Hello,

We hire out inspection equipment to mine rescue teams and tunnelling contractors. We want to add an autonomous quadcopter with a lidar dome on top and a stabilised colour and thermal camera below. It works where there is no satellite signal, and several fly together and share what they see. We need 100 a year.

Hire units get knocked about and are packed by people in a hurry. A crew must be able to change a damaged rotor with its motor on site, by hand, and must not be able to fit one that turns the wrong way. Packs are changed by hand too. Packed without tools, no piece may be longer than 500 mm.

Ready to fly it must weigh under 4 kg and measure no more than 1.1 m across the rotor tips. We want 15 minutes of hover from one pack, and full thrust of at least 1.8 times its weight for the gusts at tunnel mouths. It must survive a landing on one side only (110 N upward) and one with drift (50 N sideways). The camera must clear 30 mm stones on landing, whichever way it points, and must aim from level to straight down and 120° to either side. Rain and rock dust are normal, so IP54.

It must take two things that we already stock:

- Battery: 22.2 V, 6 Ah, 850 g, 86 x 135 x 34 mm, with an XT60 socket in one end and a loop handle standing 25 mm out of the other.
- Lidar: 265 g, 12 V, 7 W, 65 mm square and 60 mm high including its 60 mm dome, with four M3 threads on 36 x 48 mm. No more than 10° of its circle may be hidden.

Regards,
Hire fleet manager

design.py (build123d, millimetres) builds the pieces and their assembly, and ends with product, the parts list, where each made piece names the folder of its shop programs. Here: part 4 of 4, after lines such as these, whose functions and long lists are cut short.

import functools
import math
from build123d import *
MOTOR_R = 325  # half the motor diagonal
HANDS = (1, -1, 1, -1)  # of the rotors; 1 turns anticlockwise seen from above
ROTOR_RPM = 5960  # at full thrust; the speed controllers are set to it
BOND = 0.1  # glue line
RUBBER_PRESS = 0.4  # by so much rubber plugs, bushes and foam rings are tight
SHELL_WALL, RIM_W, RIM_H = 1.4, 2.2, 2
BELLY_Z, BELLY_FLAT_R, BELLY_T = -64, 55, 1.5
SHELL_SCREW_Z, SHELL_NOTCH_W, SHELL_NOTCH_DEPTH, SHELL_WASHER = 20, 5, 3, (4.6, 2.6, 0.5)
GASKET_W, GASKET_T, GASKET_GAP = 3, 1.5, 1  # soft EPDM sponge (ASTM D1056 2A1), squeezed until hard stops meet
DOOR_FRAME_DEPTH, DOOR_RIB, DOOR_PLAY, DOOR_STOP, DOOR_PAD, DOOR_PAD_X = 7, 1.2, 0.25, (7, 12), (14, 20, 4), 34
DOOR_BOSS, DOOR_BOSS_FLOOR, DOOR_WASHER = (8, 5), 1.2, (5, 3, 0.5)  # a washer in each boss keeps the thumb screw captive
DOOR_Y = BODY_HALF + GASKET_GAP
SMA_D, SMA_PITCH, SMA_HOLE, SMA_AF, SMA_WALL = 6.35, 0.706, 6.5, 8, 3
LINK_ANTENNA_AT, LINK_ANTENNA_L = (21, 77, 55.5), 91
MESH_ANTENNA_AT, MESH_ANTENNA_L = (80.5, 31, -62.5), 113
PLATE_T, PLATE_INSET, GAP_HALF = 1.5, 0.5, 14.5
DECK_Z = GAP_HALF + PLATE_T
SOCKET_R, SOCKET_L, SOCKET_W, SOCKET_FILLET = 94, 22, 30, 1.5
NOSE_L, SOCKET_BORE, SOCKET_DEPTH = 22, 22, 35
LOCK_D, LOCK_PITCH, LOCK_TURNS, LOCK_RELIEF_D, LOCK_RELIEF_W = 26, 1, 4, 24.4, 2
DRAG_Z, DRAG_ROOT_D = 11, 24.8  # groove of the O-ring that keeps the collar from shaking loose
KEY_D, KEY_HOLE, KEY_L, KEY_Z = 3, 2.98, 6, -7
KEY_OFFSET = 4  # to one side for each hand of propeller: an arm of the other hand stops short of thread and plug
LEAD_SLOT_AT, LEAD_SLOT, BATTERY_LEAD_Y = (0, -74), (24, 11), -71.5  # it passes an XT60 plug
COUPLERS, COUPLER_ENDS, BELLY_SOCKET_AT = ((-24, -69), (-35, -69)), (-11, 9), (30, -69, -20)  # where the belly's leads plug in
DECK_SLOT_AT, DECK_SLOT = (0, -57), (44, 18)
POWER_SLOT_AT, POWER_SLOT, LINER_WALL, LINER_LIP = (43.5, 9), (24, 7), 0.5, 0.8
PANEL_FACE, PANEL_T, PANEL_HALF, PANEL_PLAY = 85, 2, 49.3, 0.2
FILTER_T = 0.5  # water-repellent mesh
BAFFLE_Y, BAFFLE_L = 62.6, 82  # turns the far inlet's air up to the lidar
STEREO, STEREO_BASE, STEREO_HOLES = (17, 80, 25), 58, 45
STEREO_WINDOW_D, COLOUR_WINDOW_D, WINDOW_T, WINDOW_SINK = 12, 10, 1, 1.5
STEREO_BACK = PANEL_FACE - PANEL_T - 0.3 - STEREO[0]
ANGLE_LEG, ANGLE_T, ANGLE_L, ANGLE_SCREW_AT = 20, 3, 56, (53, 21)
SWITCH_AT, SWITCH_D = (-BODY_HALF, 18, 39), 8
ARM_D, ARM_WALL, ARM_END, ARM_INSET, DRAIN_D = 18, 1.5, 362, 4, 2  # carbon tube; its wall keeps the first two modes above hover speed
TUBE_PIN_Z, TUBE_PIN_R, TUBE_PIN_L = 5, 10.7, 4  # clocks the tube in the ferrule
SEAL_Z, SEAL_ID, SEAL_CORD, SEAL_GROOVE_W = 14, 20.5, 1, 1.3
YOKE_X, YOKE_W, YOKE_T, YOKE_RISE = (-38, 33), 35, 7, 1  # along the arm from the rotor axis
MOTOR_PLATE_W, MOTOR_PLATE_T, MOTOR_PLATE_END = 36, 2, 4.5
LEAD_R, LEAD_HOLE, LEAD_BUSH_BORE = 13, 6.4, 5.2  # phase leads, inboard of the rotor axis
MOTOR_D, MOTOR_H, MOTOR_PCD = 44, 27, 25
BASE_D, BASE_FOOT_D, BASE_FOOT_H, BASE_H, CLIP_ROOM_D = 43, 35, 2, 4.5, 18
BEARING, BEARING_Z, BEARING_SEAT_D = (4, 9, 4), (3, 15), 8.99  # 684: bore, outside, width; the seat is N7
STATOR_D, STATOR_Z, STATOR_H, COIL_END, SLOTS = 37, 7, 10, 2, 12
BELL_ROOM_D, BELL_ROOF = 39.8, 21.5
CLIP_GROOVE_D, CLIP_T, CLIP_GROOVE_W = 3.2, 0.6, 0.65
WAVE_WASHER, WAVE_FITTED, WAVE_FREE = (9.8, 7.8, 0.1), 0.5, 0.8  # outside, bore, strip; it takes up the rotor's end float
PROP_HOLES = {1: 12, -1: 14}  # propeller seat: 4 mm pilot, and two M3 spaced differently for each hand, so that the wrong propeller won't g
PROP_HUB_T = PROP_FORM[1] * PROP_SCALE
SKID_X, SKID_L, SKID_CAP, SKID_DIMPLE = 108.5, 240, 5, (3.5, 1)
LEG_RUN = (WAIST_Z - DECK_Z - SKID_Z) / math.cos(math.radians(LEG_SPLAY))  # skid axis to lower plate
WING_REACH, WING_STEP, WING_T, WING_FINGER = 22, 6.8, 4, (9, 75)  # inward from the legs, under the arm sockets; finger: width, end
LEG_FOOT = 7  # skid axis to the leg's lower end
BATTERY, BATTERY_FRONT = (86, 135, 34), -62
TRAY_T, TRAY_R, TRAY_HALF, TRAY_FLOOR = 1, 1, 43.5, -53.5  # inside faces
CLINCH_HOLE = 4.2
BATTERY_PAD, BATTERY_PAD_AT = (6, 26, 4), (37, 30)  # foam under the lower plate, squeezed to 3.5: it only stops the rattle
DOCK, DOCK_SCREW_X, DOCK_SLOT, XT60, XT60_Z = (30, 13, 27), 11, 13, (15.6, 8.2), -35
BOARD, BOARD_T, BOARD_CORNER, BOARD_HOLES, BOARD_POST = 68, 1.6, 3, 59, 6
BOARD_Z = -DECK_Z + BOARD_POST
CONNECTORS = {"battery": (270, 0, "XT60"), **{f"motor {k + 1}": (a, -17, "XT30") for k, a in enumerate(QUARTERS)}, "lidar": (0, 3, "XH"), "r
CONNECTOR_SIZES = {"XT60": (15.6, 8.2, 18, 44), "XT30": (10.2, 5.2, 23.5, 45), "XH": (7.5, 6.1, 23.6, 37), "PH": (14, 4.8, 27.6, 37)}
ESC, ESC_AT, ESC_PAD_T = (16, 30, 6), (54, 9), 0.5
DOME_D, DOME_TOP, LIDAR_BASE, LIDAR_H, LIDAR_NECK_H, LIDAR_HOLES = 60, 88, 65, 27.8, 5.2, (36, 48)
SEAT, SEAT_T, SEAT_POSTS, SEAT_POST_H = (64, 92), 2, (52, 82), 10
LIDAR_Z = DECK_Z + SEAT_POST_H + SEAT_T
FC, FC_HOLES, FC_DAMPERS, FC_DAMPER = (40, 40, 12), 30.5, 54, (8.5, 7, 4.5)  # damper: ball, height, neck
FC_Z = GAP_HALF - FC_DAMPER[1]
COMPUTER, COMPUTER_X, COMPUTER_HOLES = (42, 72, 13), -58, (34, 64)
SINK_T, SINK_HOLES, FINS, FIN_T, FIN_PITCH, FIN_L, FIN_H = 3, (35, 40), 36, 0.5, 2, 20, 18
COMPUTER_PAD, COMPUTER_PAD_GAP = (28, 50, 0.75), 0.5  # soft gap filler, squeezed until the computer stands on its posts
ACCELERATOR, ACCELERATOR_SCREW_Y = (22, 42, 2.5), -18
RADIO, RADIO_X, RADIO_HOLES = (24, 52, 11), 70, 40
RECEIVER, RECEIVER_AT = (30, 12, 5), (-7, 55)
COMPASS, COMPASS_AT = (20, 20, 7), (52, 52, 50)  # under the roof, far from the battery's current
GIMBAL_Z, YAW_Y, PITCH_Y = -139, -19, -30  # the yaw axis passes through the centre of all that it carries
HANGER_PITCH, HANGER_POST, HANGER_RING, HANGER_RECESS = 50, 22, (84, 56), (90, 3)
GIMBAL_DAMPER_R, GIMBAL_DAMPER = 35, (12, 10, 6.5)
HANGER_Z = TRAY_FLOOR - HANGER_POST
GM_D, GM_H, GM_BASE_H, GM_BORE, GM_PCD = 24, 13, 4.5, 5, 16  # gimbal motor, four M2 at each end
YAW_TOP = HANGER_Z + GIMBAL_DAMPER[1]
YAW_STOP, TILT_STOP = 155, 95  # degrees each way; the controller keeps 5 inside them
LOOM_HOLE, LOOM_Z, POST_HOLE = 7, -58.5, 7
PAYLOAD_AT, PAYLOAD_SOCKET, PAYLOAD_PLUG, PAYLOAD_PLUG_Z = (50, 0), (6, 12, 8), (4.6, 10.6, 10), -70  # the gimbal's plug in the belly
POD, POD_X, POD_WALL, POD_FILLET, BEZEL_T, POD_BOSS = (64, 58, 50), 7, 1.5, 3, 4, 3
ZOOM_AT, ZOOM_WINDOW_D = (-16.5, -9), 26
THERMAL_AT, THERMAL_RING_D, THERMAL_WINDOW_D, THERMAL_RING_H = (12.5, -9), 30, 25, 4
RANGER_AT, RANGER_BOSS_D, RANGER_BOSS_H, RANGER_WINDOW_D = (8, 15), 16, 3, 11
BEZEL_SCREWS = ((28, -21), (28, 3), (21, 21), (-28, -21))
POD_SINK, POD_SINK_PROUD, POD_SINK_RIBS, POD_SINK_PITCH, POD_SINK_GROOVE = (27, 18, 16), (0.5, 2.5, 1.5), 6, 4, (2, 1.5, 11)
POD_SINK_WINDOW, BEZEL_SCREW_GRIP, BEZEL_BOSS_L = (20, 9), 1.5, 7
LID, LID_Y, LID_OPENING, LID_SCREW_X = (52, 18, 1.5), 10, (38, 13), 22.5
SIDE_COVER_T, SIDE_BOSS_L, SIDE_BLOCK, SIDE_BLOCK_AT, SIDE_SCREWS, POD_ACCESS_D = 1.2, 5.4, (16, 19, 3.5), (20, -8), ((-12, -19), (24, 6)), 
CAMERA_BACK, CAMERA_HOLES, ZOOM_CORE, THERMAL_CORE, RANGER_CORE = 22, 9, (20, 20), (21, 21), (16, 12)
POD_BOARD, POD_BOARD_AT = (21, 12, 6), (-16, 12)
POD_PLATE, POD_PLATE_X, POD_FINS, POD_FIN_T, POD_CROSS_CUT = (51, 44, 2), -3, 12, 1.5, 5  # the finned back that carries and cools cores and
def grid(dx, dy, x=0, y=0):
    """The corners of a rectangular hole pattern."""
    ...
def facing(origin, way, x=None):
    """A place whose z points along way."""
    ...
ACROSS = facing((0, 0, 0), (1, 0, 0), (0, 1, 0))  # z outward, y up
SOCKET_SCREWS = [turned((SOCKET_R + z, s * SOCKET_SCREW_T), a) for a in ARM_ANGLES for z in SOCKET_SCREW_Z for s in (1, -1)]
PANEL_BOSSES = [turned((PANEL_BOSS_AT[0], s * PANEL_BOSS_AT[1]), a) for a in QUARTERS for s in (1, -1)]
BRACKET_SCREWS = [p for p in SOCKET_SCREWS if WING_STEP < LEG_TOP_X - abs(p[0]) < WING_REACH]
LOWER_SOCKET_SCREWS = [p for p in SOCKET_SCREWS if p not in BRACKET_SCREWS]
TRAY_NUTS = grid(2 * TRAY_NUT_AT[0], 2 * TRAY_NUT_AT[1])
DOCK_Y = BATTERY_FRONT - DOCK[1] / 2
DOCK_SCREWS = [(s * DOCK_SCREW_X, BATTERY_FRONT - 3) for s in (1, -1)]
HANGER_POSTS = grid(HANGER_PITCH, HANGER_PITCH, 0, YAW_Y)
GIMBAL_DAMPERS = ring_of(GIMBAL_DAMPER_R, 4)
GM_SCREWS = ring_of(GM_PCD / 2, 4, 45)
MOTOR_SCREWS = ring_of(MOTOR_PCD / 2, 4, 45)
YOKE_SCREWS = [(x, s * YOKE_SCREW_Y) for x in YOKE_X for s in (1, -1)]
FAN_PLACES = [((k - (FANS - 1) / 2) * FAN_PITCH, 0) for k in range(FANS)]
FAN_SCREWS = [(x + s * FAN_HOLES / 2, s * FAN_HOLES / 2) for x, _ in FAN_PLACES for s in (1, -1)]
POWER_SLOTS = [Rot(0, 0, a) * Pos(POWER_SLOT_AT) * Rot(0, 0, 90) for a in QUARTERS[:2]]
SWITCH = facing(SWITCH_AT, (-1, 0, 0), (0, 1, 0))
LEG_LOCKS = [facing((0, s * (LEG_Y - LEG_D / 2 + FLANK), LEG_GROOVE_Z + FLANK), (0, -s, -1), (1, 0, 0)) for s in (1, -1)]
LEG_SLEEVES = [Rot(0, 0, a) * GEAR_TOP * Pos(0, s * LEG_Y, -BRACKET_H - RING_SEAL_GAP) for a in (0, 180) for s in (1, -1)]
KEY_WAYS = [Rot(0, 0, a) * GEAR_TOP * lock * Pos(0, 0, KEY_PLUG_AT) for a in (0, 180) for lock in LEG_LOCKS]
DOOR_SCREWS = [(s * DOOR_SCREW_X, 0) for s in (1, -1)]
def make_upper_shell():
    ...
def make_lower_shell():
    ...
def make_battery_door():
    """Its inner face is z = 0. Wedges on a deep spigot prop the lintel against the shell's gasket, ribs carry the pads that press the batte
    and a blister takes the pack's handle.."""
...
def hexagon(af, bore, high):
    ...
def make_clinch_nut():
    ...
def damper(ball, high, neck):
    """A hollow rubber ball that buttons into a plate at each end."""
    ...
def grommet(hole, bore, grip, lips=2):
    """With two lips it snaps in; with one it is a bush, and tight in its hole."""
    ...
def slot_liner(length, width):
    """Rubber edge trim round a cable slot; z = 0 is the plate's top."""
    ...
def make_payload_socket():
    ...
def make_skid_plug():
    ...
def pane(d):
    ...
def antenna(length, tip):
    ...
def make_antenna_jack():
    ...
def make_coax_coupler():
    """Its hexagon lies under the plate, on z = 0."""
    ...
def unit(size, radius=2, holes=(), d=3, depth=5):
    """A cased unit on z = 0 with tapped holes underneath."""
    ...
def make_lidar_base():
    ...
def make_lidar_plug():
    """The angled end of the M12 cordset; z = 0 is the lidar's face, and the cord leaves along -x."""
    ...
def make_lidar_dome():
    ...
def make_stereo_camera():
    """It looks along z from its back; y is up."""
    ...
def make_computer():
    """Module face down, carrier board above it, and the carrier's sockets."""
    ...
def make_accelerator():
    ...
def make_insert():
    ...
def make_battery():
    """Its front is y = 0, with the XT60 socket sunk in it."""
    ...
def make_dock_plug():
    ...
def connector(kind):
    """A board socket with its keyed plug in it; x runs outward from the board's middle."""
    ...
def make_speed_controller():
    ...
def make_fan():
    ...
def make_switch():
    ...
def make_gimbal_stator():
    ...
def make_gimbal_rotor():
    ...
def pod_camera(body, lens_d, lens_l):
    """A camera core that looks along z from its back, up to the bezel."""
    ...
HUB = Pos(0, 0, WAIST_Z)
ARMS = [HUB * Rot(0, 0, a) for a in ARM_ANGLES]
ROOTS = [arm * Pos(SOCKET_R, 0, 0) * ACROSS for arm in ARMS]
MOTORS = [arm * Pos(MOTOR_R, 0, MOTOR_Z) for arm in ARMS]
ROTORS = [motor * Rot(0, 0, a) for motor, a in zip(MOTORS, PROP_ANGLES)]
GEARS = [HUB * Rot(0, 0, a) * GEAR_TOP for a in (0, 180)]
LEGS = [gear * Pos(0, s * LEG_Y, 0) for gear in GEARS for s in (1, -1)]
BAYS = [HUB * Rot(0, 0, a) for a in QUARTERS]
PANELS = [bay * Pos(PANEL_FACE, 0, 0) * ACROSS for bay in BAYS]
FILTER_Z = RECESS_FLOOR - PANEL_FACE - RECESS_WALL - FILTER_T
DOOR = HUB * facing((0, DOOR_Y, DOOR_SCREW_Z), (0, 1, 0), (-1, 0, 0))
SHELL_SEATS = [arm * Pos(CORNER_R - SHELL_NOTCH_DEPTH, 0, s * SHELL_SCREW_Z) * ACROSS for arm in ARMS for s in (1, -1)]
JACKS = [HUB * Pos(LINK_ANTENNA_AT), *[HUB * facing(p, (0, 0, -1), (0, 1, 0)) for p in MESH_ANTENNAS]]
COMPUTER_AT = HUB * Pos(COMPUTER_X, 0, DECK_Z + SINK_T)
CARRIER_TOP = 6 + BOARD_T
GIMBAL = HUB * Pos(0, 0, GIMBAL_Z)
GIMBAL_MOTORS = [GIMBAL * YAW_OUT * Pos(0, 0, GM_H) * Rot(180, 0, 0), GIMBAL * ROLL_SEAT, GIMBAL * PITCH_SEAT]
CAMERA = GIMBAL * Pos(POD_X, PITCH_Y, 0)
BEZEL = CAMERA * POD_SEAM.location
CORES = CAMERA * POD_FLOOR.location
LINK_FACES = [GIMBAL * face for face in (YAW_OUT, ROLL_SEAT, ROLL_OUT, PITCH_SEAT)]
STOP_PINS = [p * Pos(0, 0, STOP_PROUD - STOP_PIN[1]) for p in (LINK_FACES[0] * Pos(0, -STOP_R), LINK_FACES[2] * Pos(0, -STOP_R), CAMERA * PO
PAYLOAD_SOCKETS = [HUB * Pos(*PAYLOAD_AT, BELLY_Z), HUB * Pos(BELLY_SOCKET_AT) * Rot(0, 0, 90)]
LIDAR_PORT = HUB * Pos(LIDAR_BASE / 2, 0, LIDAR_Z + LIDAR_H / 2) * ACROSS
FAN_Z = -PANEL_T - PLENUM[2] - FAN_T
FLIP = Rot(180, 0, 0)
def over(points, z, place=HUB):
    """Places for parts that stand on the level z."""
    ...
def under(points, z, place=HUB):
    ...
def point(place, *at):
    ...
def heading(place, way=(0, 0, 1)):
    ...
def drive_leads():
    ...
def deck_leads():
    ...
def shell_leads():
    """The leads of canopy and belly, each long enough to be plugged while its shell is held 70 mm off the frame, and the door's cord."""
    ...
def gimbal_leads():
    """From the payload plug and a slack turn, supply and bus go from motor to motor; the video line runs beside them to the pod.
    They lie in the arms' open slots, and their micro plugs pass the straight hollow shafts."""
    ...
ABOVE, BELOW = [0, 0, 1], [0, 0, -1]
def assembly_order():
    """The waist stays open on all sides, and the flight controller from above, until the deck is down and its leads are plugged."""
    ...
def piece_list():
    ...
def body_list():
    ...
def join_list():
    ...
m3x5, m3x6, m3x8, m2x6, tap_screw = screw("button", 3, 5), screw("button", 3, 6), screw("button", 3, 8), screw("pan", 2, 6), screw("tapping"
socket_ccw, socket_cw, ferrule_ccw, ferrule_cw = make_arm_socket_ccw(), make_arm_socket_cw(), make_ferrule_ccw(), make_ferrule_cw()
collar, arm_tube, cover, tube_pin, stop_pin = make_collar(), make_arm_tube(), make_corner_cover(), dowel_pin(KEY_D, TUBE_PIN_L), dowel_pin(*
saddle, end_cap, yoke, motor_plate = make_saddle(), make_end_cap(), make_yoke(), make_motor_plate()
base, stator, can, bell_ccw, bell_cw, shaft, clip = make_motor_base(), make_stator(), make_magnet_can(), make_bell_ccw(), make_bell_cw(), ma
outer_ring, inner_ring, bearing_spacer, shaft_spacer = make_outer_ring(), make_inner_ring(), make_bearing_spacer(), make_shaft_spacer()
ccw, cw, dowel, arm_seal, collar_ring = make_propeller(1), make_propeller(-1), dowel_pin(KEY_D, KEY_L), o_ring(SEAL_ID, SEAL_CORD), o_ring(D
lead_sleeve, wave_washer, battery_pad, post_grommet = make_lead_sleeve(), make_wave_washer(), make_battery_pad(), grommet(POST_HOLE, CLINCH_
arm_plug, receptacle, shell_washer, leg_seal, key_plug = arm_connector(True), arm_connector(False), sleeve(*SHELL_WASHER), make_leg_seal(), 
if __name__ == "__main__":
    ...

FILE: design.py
    leg, skid, tee, leg_plug, skid_plug, bracket = make_leg(), make_skid(), make_tee(), make_leg_plug(), make_skid_plug(), make_leg_bracket()
    vent_panel, vent_filter, gasket, insert, jack = make_vent_panel(), make_vent_filter(), make_shell_gasket(), make_insert(), make_antenna_jack()
    mesh_antenna, stereo_window, clinch_nut = antenna(MESH_ANTENNA_L, 3.5), pane(STEREO_WINDOW_D), make_clinch_nut()
    board_post, gimbal_post, seat_post = sleeve(CLINCH_HOLE, 3, BOARD_POST), sleeve(CLINCH_HOLE, 3, HANGER_POST), hexagon(5.5, 3, SEAT_POST_H)
    esc, tape, fc_damper, gimbal_damper = make_speed_controller(), unit((*ESC[:2], ESC_PAD_T), 1), damper(*FC_DAMPER), damper(*GIMBAL_DAMPER)
    gimbal_stator, gimbal_rotor, tilt_drum, payload_socket, payload_plug = make_gimbal_stator(), make_gimbal_rotor(), make_tilt_drum(), make_payload_socket(), unit(PAYLOAD_PLUG, 1)
    fan, door_pad, door_washer, coupler, coupler_nut, power_trim = make_fan(), make_door_pad(), sleeve(*DOOR_WASHER), make_coax_coupler(), hexagon(SMA_AF, SMA_D, 2), slot_liner(*POWER_SLOT)
    lead_bush = sleeve(LEAD_HOLE + RUBBER_PRESS / 2, LEAD_BUSH_BORE, BASE_H)
    plugs = {kind: connector(kind) for kind in CONNECTOR_SIZES}
    plugged = lambda kind: [HUB * Rot(0, 0, a) * Pos(0, t, BOARD_Z + BOARD_T) * plugs[kind] for a, t, its in CONNECTORS.values() if its == kind]
    assembly = Compound(children=[
        HUB * Pos(0, 0, -DECK_Z) * make_lower_plate(),  # Lower plate-1
        HUB * Pos(0, 0, GAP_HALF) * make_upper_plate(),  # Upper plate-1
        *[p * socket_ccw for p in ROOTS[::2]],  # Arm socket CCW
        *[p * socket_cw for p in ROOTS[1::2]],  # Arm socket CW
        *[p * m3x6 for p in under(LOWER_SOCKET_SCREWS, -DECK_Z) + over(SOCKET_SCREWS, DECK_Z)],  # Socket screw
        *[p * facing((hand * KEY_OFFSET, GAP_HALF, KEY_Z), (0, -1, 0)) * dowel for p, hand in zip(ROOTS, HANDS)],  # Key dowel
        *[p * receptacle for p in ROOTS],  # Arm receptacle
        *[p * Pos(0, 0, DRAG_Z) * collar_ring for p in ROOTS],  # Collar ring
        *[p * Pos(SOCKET_R, 0, 0) * cover for p in ARMS],  # Corner cover
        PANELS[0] * make_camera_panel(),  # Camera panel-1
        *[p * vent_panel for p in PANELS[1::2]],  # Vent panel
        PANELS[2] * make_fan_panel(),  # Fan panel-1
        *[p * insert for p in over(PANEL_BOSSES, GAP_HALF)],  # Panel insert
        *[p * m3x6 for p in over(PANEL_BOSSES, DECK_Z)],  # Panel screw
        *[p * Pos(0, 0, FILTER_Z) * vent_filter for p in PANELS[1::2]],  # Vent filter
        PANELS[2] * Pos(0, 0, -PANEL_T - FILTER_T) * make_fan_filter(),  # Fan filter-1
        *[p * fan for p in over(FAN_PLACES, FAN_Z, PANELS[2])],  # Fan
        *[p * screw("tapping", 2.2, 16) for p in under(FAN_SCREWS, FAN_Z, PANELS[2])],  # Fan screw
        HUB * Pos(0, BAFFLE_Y, -GAP_HALF) * make_air_baffle(),  # Air baffle-1
        *[PANELS[0] * Pos(x, 0, -WINDOW_T - BOND) * stereo_window for x, _ in STEREO_WINDOWS[::2]],  # Stereo window
        PANELS[0] * Pos(0, 0, -WINDOW_T - BOND) * pane(COLOUR_WINDOW_D),  # Colour window-1
        HUB * SWITCH * make_switch(),  # Arming switch-1
        HUB * SWITCH * Pos(0, 0, -SHELL_WALL - 4) * hexagon(13, SWITCH_D, 4),  # Switch nut-1
        HUB * Pos(COMPASS_AT) * FLIP * unit(COMPASS),  # Compass module-1
        *[HUB * Pos(0, 0, z) * gasket for z in (DECK_Z, -DECK_Z - GASKET_T)],  # Shell gasket
        HUB * make_upper_shell(),  # Upper shell-1
        HUB * make_lower_shell(),  # Lower shell-1
        *[p * shell_washer for p in SHELL_SEATS],  # Shell washer
        *[p * Pos(0, 0, SHELL_WASHER[2]) * screw("cap", 2.5, 8) for p in SHELL_SEATS],  # Shell screw
        *[HUB * p * leg_seal for p in LEG_SLEEVES],  # Leg seal
        *[HUB * p * key_plug for p in KEY_WAYS],  # Key plug
        DOOR * make_battery_door(),  # Battery door-1
        *[p * door_pad for p in over([(s * DOOR_PAD_X, 0) for s in (1, -1)], BATTERY_FRONT + BATTERY[1] - 1 - DOOR_Y, DOOR)],  # Door pad
        DOOR * Pos(0, 0, -GASKET_T) * make_door_gasket(),  # Door gasket-1
        *[p * insert for p in over(DOOR_SCREWS, -GASKET_GAP, DOOR)],  # Door insert
        *[p * screw("thumb", 3, 10) for p in over(DOOR_SCREWS, DOOR_BOSS[1], DOOR)],  # Door screw
        *[p * door_washer for p in over(DOOR_SCREWS, -GASKET_GAP, DOOR)],  # Door washer
        *[p * jack for p in JACKS],  # Antenna jack
        JACKS[0] * antenna(LINK_ANTENNA_L, 5),  # Link antenna-1
        *[p * mesh_antenna for p in JACKS[1:]],  # Mesh antenna
        *[p * post_grommet for p in over(HANGER_POSTS, BELLY_Z + HANGER_RECESS[1] + BELLY_T)],  # Post grommet
        *[p * payload_socket for p in PAYLOAD_SOCKETS],  # Payload socket
        *[p * Pos(0, 0, PAYLOAD_PLUG_Z - BELLY_Z) * payload_plug for p in PAYLOAD_SOCKETS],  # Payload plug
        *[p * coupler for p in over(COUPLERS, -DECK_Z)],  # Coax coupler
        *[p * coupler_nut for p in over(COUPLERS, -GAP_HALF)],  # Coupler nut
        HUB * Pos(*LEAD_SLOT_AT, -GAP_HALF) * slot_liner(*LEAD_SLOT),  # Lead slot trim-1
        *[HUB * Pos(0, 0, DECK_Z) * p * power_trim for p in POWER_SLOTS],  # Power slot trim
        HUB * Pos(*DECK_SLOT_AT, DECK_Z) * slot_liner(*DECK_SLOT),  # Deck slot trim-1
        HUB * make_battery_tray(),  # Battery tray-1
        *[p * clinch_nut for p in under(TRAY_NUTS, -DECK_Z - TRAY_T)],  # Tray nut
        *[p * m3x5 for p in over(TRAY_NUTS, -GAP_HALF)],  # Tray screw
        *[p * battery_pad for p in under(grid(2 * BATTERY_PAD_AT[0], 2 * BATTERY_PAD_AT[1]), -DECK_Z)],  # Battery pad
        HUB * Pos(0, DOCK_Y, -DECK_Z) * make_battery_dock(),  # Battery dock-1
        HUB * Pos(0, BATTERY_FRONT, XT60_Z) * make_dock_plug(),  # Dock plug-1
        *[p * screw("tapping", 2.2, 9.5) for p in over(DOCK_SCREWS, -GAP_HALF)],  # Dock screw
        HUB * Pos(0, BATTERY_FRONT, TRAY_FLOOR) * make_battery(),  # Battery-1
        *[p * board_post for p in over(grid(BOARD_HOLES, BOARD_HOLES), -DECK_Z)],  # Board post
        HUB * Pos(0, 0, BOARD_Z) * make_power_board(),  # Power board-1
        *[p * m3x6 for p in over(grid(BOARD_HOLES, BOARD_HOLES), BOARD_Z + BOARD_T)],  # Board screw
        *plugged("XT60"),  # XT60 connector
        *plugged("XT30"),  # XT30 connector
        *plugged("XH"),  # XH connector
        *plugged("PH"),  # PH connector
        *[p * Pos(*ESC_AT, -GAP_HALF) * tape for p in BAYS],  # Thermal tape
        *[p * Pos(*ESC_AT, ESC_PAD_T - GAP_HALF) * esc for p in BAYS],  # Speed controller
        HUB * Pos(0, 0, FC_Z - PLATE_T) * make_controller_plate(),  # Controller plate-1
        *[p * fc_damper for p in over(grid(FC_DAMPERS, FC_DAMPERS), FC_Z)],  # Controller damper
        HUB * Pos(0, 0, FC_Z) * unit(FC, 3, grid(FC_HOLES, FC_HOLES), depth=5.5),  # Flight controller-1
        *[p * m3x6 for p in under(grid(FC_HOLES, FC_HOLES), FC_Z - PLATE_T)],  # Controller screw
        HUB * Pos(STEREO_BACK, 0, GAP_HALF) * make_camera_bracket(),  # Camera bracket-1
        *[p * m3x5 for p in over(ANGLE_SCREWS, DECK_Z)],  # Angle screw
        HUB * Pos(STEREO_BACK, 0, 0) * ACROSS * make_stereo_camera(),  # Stereo camera-1
        *[HUB * facing((STEREO_BACK - ANGLE_T, s * STEREO_HOLES / 2, 0), (-1, 0, 0)) * m3x8 for s in (1, -1)],  # Stereo screw
        HUB * Pos(COMPUTER_X, 0, DECK_Z) * make_heat_sink(),  # Heat sink-1
        *[p * m3x5 for p in under(grid(*SINK_HOLES, COMPUTER_X), GAP_HALF)],  # Sink screw
        COMPUTER_AT * unit(COMPUTER_PAD, 1),  # Computer pad-1
        COMPUTER_AT * make_computer(),  # Mission computer-1
        *[p * screw("pan", 2, 10) for p in over(grid(*COMPUTER_HOLES), CARRIER_TOP, COMPUTER_AT)],  # Computer screw
        COMPUTER_AT * Pos(0, 0, CARRIER_TOP) * make_accelerator(),  # AI accelerator-1
        COMPUTER_AT * Pos(0, ACCELERATOR_SCREW_Y, CARRIER_TOP + 1) * screw("pan", 2, 4),  # Accelerator screw-1
        HUB * Pos(RADIO_X, 0, DECK_Z) * unit(RADIO, 2, [(0, y) for _, y in RADIO_SCREWS], depth=5.5),  # Mesh radio-1
        *[p * m3x6 for p in under(RADIO_SCREWS, GAP_HALF)],  # Radio screw
        HUB * Pos(*RECEIVER_AT, DECK_Z) * unit(RECEIVER, 1),  # Command receiver-1
        *[p * seat_post for p in over(grid(*SEAT_POSTS), DECK_Z)],  # Seat post
        HUB * Pos(0, 0, LIDAR_Z - SEAT_T) * make_lidar_seat(),  # Lidar seat-1
        *[p * m3x6 for p in under(grid(*SEAT_POSTS), GAP_HALF) + over(grid(*SEAT_POSTS), LIDAR_Z)],  # Seat screw
        HUB * Pos(0, 0, LIDAR_Z) * make_lidar_base(),  # Lidar base-1
        HUB * Pos(0, 0, LIDAR_Z + LIDAR_H + LIDAR_NECK_H) * make_lidar_dome(),  # Lidar dome-1
        *[p * m3x6 for p in under(grid(*LIDAR_HOLES), LIDAR_Z - SEAT_T)],  # Lidar screw
        LIDAR_PORT * make_lidar_plug(),  # Lidar plug-1
        HUB * Pos(0, 0, LIDAR_Z + LIDAR_H) * make_lidar_seal(),  # Lidar seal-1
        *[p * ferrule_ccw for p in ROOTS[::2]],  # Ferrule CCW
        *[p * ferrule_cw for p in ROOTS[1::2]],  # Ferrule CW
        *[p * facing((0, -TUBE_PIN_R, TUBE_PIN_Z), (0, 1, 0)) * tube_pin for p in ROOTS],  # Tube pin
        *[p * Pos(0, 0, SEAL_Z) * arm_seal for p in ROOTS],  # Arm seal
        *[p * arm_plug for p in ROOTS],  # Arm plug
        *[p * collar for p in ROOTS],  # Collar
        *[p * Pos(0, 0, -ARM_INSET) * arm_tube for p in ROOTS],  # Arm tube
        *[p * Pos(MOTOR_R + x, 0, 0) * ACROSS * saddle for p in ARMS for x in YOKE_X],  # Saddle
        *[p * Pos(ARM_END, 0, 0) * ACROSS * end_cap for p in ARMS],  # End cap
        *[p * Pos(MOTOR_R + x, 0, 0) * ACROSS * yoke for p in ARMS for x in YOKE_X],  # Yoke
        *[p * Pos(MOTOR_R - LEAD_R, 0, 0) * lead_sleeve for p in ARMS],  # Lead sleeve
        *[p * Pos(0, 0, -MOTOR_PLATE_T) * motor_plate for p in MOTORS],  # Motor plate
        *[p * screw("sunk", 2.5, 16) for m in MOTORS for p in over(YOKE_SCREWS, 0, m)],  # Yoke screw
        *[p * base for p in MOTORS],  # Motor base
        *[p * m3x6 for m in MOTORS for p in under(MOTOR_SCREWS, -MOTOR_PLATE_T, m)],  # Motor screw
        *[p * Pos(-LEAD_R, 0, 0) * lead_bush for p in MOTORS],  # Lead bush
        *[p * stator for p in MOTORS],  # Stator
        *[p * Pos(0, 0, z) * outer_ring for p in MOTORS for z in BEARING_Z],  # Bearing outer ring
        *[p * Pos(0, 0, BEARING_Z[0] + BEARING[2]) * bearing_spacer for p in MOTORS],  # Bearing spacer
        *[p * Pos(0, 0, z) * inner_ring for p in ROTORS for z in BEARING_Z],  # Bearing inner ring
        *[p * shaft for p in ROTORS],  # Motor shaft
        *[p * Pos(0, 0, BEARING_Z[1] + BEARING[2]) * shaft_spacer for p in ROTORS],  # Shaft spacer
        *[p * Pos(0, 0, BELL_ROOF - WAVE_FITTED / 2) * wave_washer for p in ROTORS],  # Wave washer
        *[p * Pos(0, 0, BEARING_Z[0] - CLIP_T - 0.03) * clip for p in ROTORS],  # Shaft clip
        *[p * bell_ccw for p in ROTORS[::2]],  # Bell CCW
        *[p * bell_cw for p in ROTORS[1::2]],  # Bell CW
        *[p * can for p in ROTORS],  # Magnet can
        *[p * Pos(0, 0, MOTOR_H) * ccw for p in ROTORS[::2]],  # Propeller CCW
        *[p * Pos(0, 0, MOTOR_H) * cw for p in ROTORS[1::2]],  # Propeller CW
        *[p * Pos(s * PROP_HOLES[hand] / 2, 0, MOTOR_H + PROP_HUB_T) * m3x8 for p, hand in zip(ROTORS, HANDS) for s in (1, -1)],  # Propeller screw
        *[p * bracket for p in GEARS],  # Leg bracket
        *[p * screw("button", 3, 10) for p in under(BRACKET_SCREWS, -DECK_Z - WING_T)],  # Bracket screw
        *[p * lock * Pos(0, 0, 10) * screw("set", 3, 10) for p in GEARS for lock in LEG_LOCKS],  # Leg set screw
        *[p * leg_plug for p in LEGS],  # Leg plug
        *[p * Pos(0, 0, LEG_FOOT - LEG_RUN) * leg for p in LEGS],  # Leg
        *[p * Pos(0, 0, -LEG_RUN) * tee for p in LEGS],  # Tee
        *[p * facing((0, -SKID_L / 2, -LEG_RUN), (0, 1, 0)) * skid for p in GEARS],  # Skid
        *[p * facing((0, s * SKID_L / 2, -LEG_RUN), (0, s, 0)) * skid_plug for p in GEARS for s in (1, -1)],  # Skid plug
        *[p * gimbal_post for p in under(HANGER_POSTS, TRAY_FLOOR)],  # Gimbal post
        HUB * Pos(0, YAW_Y, HANGER_Z - PLATE_T) * make_damper_ring(),  # Damper ring-1
        *[p * m3x6 for p in under(HANGER_POSTS, HANGER_Z - PLATE_T)],  # Hanger screw
        *[p * gimbal_damper for p in over(GIMBAL_DAMPERS, HANGER_Z, HUB * Pos(0, YAW_Y))],  # Gimbal damper
        HUB * Pos(0, YAW_Y, YAW_TOP) * make_damper_plate(),  # Damper plate-1
        HUB * Pos(0, YAW_Y, YAW_TOP + PLATE_T) * grommet(LOOM_HOLE, GM_BORE, PLATE_T - 0.1, 1),  # Loom bush-1
        *[p * gimbal_stator for p in GIMBAL_MOTORS],  # Gimbal stator
        *[p * gimbal_rotor for p in GIMBAL_MOTORS],  # Gimbal rotor
        *[p * m2x6 for p in under(GM_SCREWS, -PLATE_T, GIMBAL_MOTORS[0])],  # Stator screw
        *[p * screw("sunk", 2, 8) for face in LINK_FACES for p in link_screws(face)],  # Link screw
        *[p * screw("pan", 2, 8) for p in over(GM_SCREWS, GM_H + POD_BOSS + POD_WALL, GIMBAL_MOTORS[2])],  # Rotor screw
        GIMBAL_MOTORS[0] * Rot(0, 0, 90) * make_yaw_drum(),  # Yaw drum-1
        *[p * tilt_drum for p in GIMBAL_MOTORS[1:]],  # Tilt drum
        *[p * stop_pin for p in STOP_PINS],  # Stop pin
        GIMBAL * make_yaw_arm(),  # Yaw arm-1
        GIMBAL * make_roll_arm(),  # Roll arm-1
        CAMERA * make_pod_housing(),  # Pod housing-1
        BEZEL * make_pod_bezel(),  # Pod bezel-1
        *[p * tap_screw for p in over(BEZEL_SCREWS, BEZEL_SCREW_GRIP, BEZEL)],  # Bezel screw
        BEZEL * Pos(*THERMAL_AT, BEZEL_T) * make_lens_ring(),  # Lens ring-1
        BEZEL * Pos(*THERMAL_AT, BEZEL_T + THERMAL_RING_H - WINDOW_SINK) * pane(THERMAL_WINDOW_D),  # Thermal window-1
        BEZEL * Pos(*ZOOM_AT, BEZEL_T - WINDOW_SINK) * pane(ZOOM_WINDOW_D),  # Zoom window-1
        BEZEL * Pos(*RANGER_AT, BEZEL_T + RANGER_BOSS_H - WINDOW_SINK) * pane(RANGER_WINDOW_D),  # Rangefinder window-1
        CAMERA * Pos(POD_SINK_AT) * Plane.XZ.offset(POD_SINK[1] / 2).location * make_pod_heat_sink(),  # Pod heat sink-1
        CAMERA * POD_TOP * make_pod_lid(),  # Pod lid-1
        *[p * tap_screw for p in over(LID_SCREWS, LID[2], CAMERA * POD_TOP)],  # Lid screw
        CORES * make_pod_back_plate(),  # Pod back plate-1
        CORES * Pos(POD_BOARD_AT) * unit(POD_BOARD, 1),  # Pod controller-1
        CAMERA * POD_SIDE.location * make_side_cover(),  # Side cover-1
        CAMERA * POD_SIDE.location * make_trim_weight(),  # Trim weight-1
        *[p * tap_screw for p in over(SIDE_SCREWS, SIDE_COVER_T, CAMERA * POD_SIDE.location)],  # Side cover screw
        CORES * Pos(ZOOM_AT) * pod_camera(ZOOM_CORE, 21, 16),  # Zoom camera-1
        CORES * Pos(THERMAL_AT) * pod_camera(THERMAL_CORE, 22, 24),  # Thermal camera-1
        CORES * Pos(RANGER_AT) * pod_camera(RANGER_CORE, 11, 18),  # Rangefinder-1
        *[p * m2x6 for p in under(CAMERA_SCREWS, -POD_PLATE[2], CORES)],  # Core screw
    ])

    product = {
        "name": "Autonomous swarm quadcopter drone with lidar dome and camera gimbal",
        "yearly": 100,
        "pieces": piece_list(),
        "bodies": body_list(),
        "joins": join_list(),

        "joints": [
            *[{"name": f"rotor {k}", "type": "hinge", "on": "frame", "moves": f"rotor {k}", "at": point(motor, 0, 0, STATOR_Z), "axis": ABOVE} for k, motor in enumerate(MOTORS, 1)],
            *[{"name": f"collar {k}", "type": "screw", "on": "frame", "moves": f"collar {k}", "at": point(root, 0, 0, NOSE_L), "axis": heading(root), "pitch": LOCK_PITCH, "range": [0, 360 * LOCK_TURNS], "comes_out": True,
               "holds_by": [f"Collar ring-{k}", f"Collar-{k}"]} for k, root in enumerate(ROOTS, 1)],
            {"name": "gimbal yaw", "type": "hinge", "on": "frame", "moves": "yaw", "at": point(GIMBAL_MOTORS[0], 0, 0, GM_H / 2), "axis": ABOVE, "range": [-YAW_STOP, YAW_STOP]},
            {"name": "gimbal roll", "type": "hinge", "on": "yaw", "moves": "roll", "at": point(GIMBAL_MOTORS[1], 0, 0, GM_H / 2), "axis": [0, 1, 0], "range": [-TILT_STOP, TILT_STOP]},
            {"name": "gimbal pitch", "type": "hinge", "on": "roll", "moves": "pod", "at": point(GIMBAL_MOTORS[2], 0, 0, GM_H / 2), "axis": [1, 0, 0], "range": [-TILT_STOP, TILT_STOP]},
        ],
        "stops": [{"joint": f"gimbal {axis}", "at": s * travel, "between": [f"Stop pin-{k}", drum]} for s in (1, -1)
                  for k, (axis, travel, drum) in enumerate((("yaw", YAW_STOP, "Yaw drum-1"), ("roll", TILT_STOP, "Tilt drum-1"), ("pitch", TILT_STOP, "Tilt drum-2")), 1)],
        "drives": [
            *[{"joint": f"rotor {k}", "by": [f"Stator-{k}", f"Magnet can-{k}"], "rated": 0.2, "peak": 0.35, "speed": 6 * ROTOR_RPM} for k in range(1, 5)],
            *[{"joint": f"gimbal {axis}", "by": [f"Gimbal stator-{k}", f"Gimbal rotor-{k}"], "rated": 0.03, "peak": 0.06, "speed": 180} for k, axis in enumerate(("yaw", "roll", "pitch"), 1)],
        ],
        "balances": True,
        #   Rotor motors 1 to 4: from XT30 by 18 AWG pairs to the 40 A speed controllers, whose current limit holds each to 12 A and 5960 rpm, then by three
        #   18 AWG phase leads through the arm plug, the tube and the bullet plugs. No brakes or encoders: the controllers read back-EMF.
        #   The pack's own protection, set above that sum, guards against a short.
        #   Gimbal, behind its own 2.5 A fuse (XH lead and two payload plugs): 0.8 A with three motors at rated torque, 2.4 A with all at peak. Each motor has
        #   its own driver and encoder; supply and bus run from motor to motor to the pod controller, which feeds the cameras.
        # 12 V, 2.8 of 3.5 A, from the power board's converter; one XH lead and one fuse each, which open below the converter's limit of 5.5 A:
        #   mission computer with accelerator and stereo camera 2.5 A, lidar 1.5 A, mesh radio 1 A, the three fans 0.5 A.
        # 5 V, 0.6 of 1 A, from the second converter, feeds only the flight controller (PH lead, with battery volts and current), its receiver and its compass.
        # Signals: flight controller to each speed controller, the computer, the receiver and the compass module; computer to lidar, radio and pod by Ethernet
        #   and to the stereo camera by USB; coax from the receiver to its jack, and from the radio through the couplers to theirs.
        # Stop: the arming switch, wired through the compass module to the flight controller's safety input, blocks all four motor signals, and so does the remote cut;
        #   the speed controllers stop without a signal. Pulling the battery isolates everything.
        # Air, about 2.3 l/s: in at both vent panels, from the far one through canopy and belly, then across the waist, through the fins and out by the fans.
        "cables": [*drive_leads(), *deck_leads(), *shell_leads(), *gimbal_leads()],
        "order": assembly_order(),
        "show": [
            {"move": {**{f"rotor {k}": 540 * hand for k, hand in enumerate(HANDS, 1)}, "gimbal pitch": 30, "gimbal yaw": -75}, "seconds": 1.5},
            {"move": {**{f"rotor {k}": 2160 * hand for k, hand in enumerate(HANDS, 1)}, "gimbal pitch": 45, "gimbal yaw": 90, "gimbal roll": 20}, "seconds": 2, "steady": True},
            {"move": {**{f"rotor {k}": 3240 * hand for k, hand in enumerate(HANDS, 1)}, "gimbal pitch": 90, "gimbal yaw": 30, "gimbal roll": -20}, "seconds": 1.3, "steady": True},
            {"move": {**{f"rotor {k}": 4320 * hand for k, hand in enumerate(HANDS, 1)}, "gimbal pitch": 0, "gimbal yaw": 0, "gimbal roll": 0}, "seconds": 1.3, "steady": True},
        ],
        # The IP number is the body's, with water-repellent mesh behind its vents and a bead of non-setting sealant, not drawn, in the band's joints; the pod's joints have the same bead
        "spec": {"grams": 3700, "volts": 22.2, "watts": 530, "run_hours": 0.25, "ip": 54, "use": "outdoor", "rpm": ROTOR_RPM,
                 "loads": [*[{"on": f"Motor base-{k}", "newtons": 18, "way": ABOVE} for k in range(1, 5)],  # full thrust
                           {"on": "Skid-1", "newtons": 110, "way": ABOVE}, {"on": "Skid-2", "newtons": 50, "way": [1, 0, 0]}]},  # a landing on one skid, and one with drift
    }
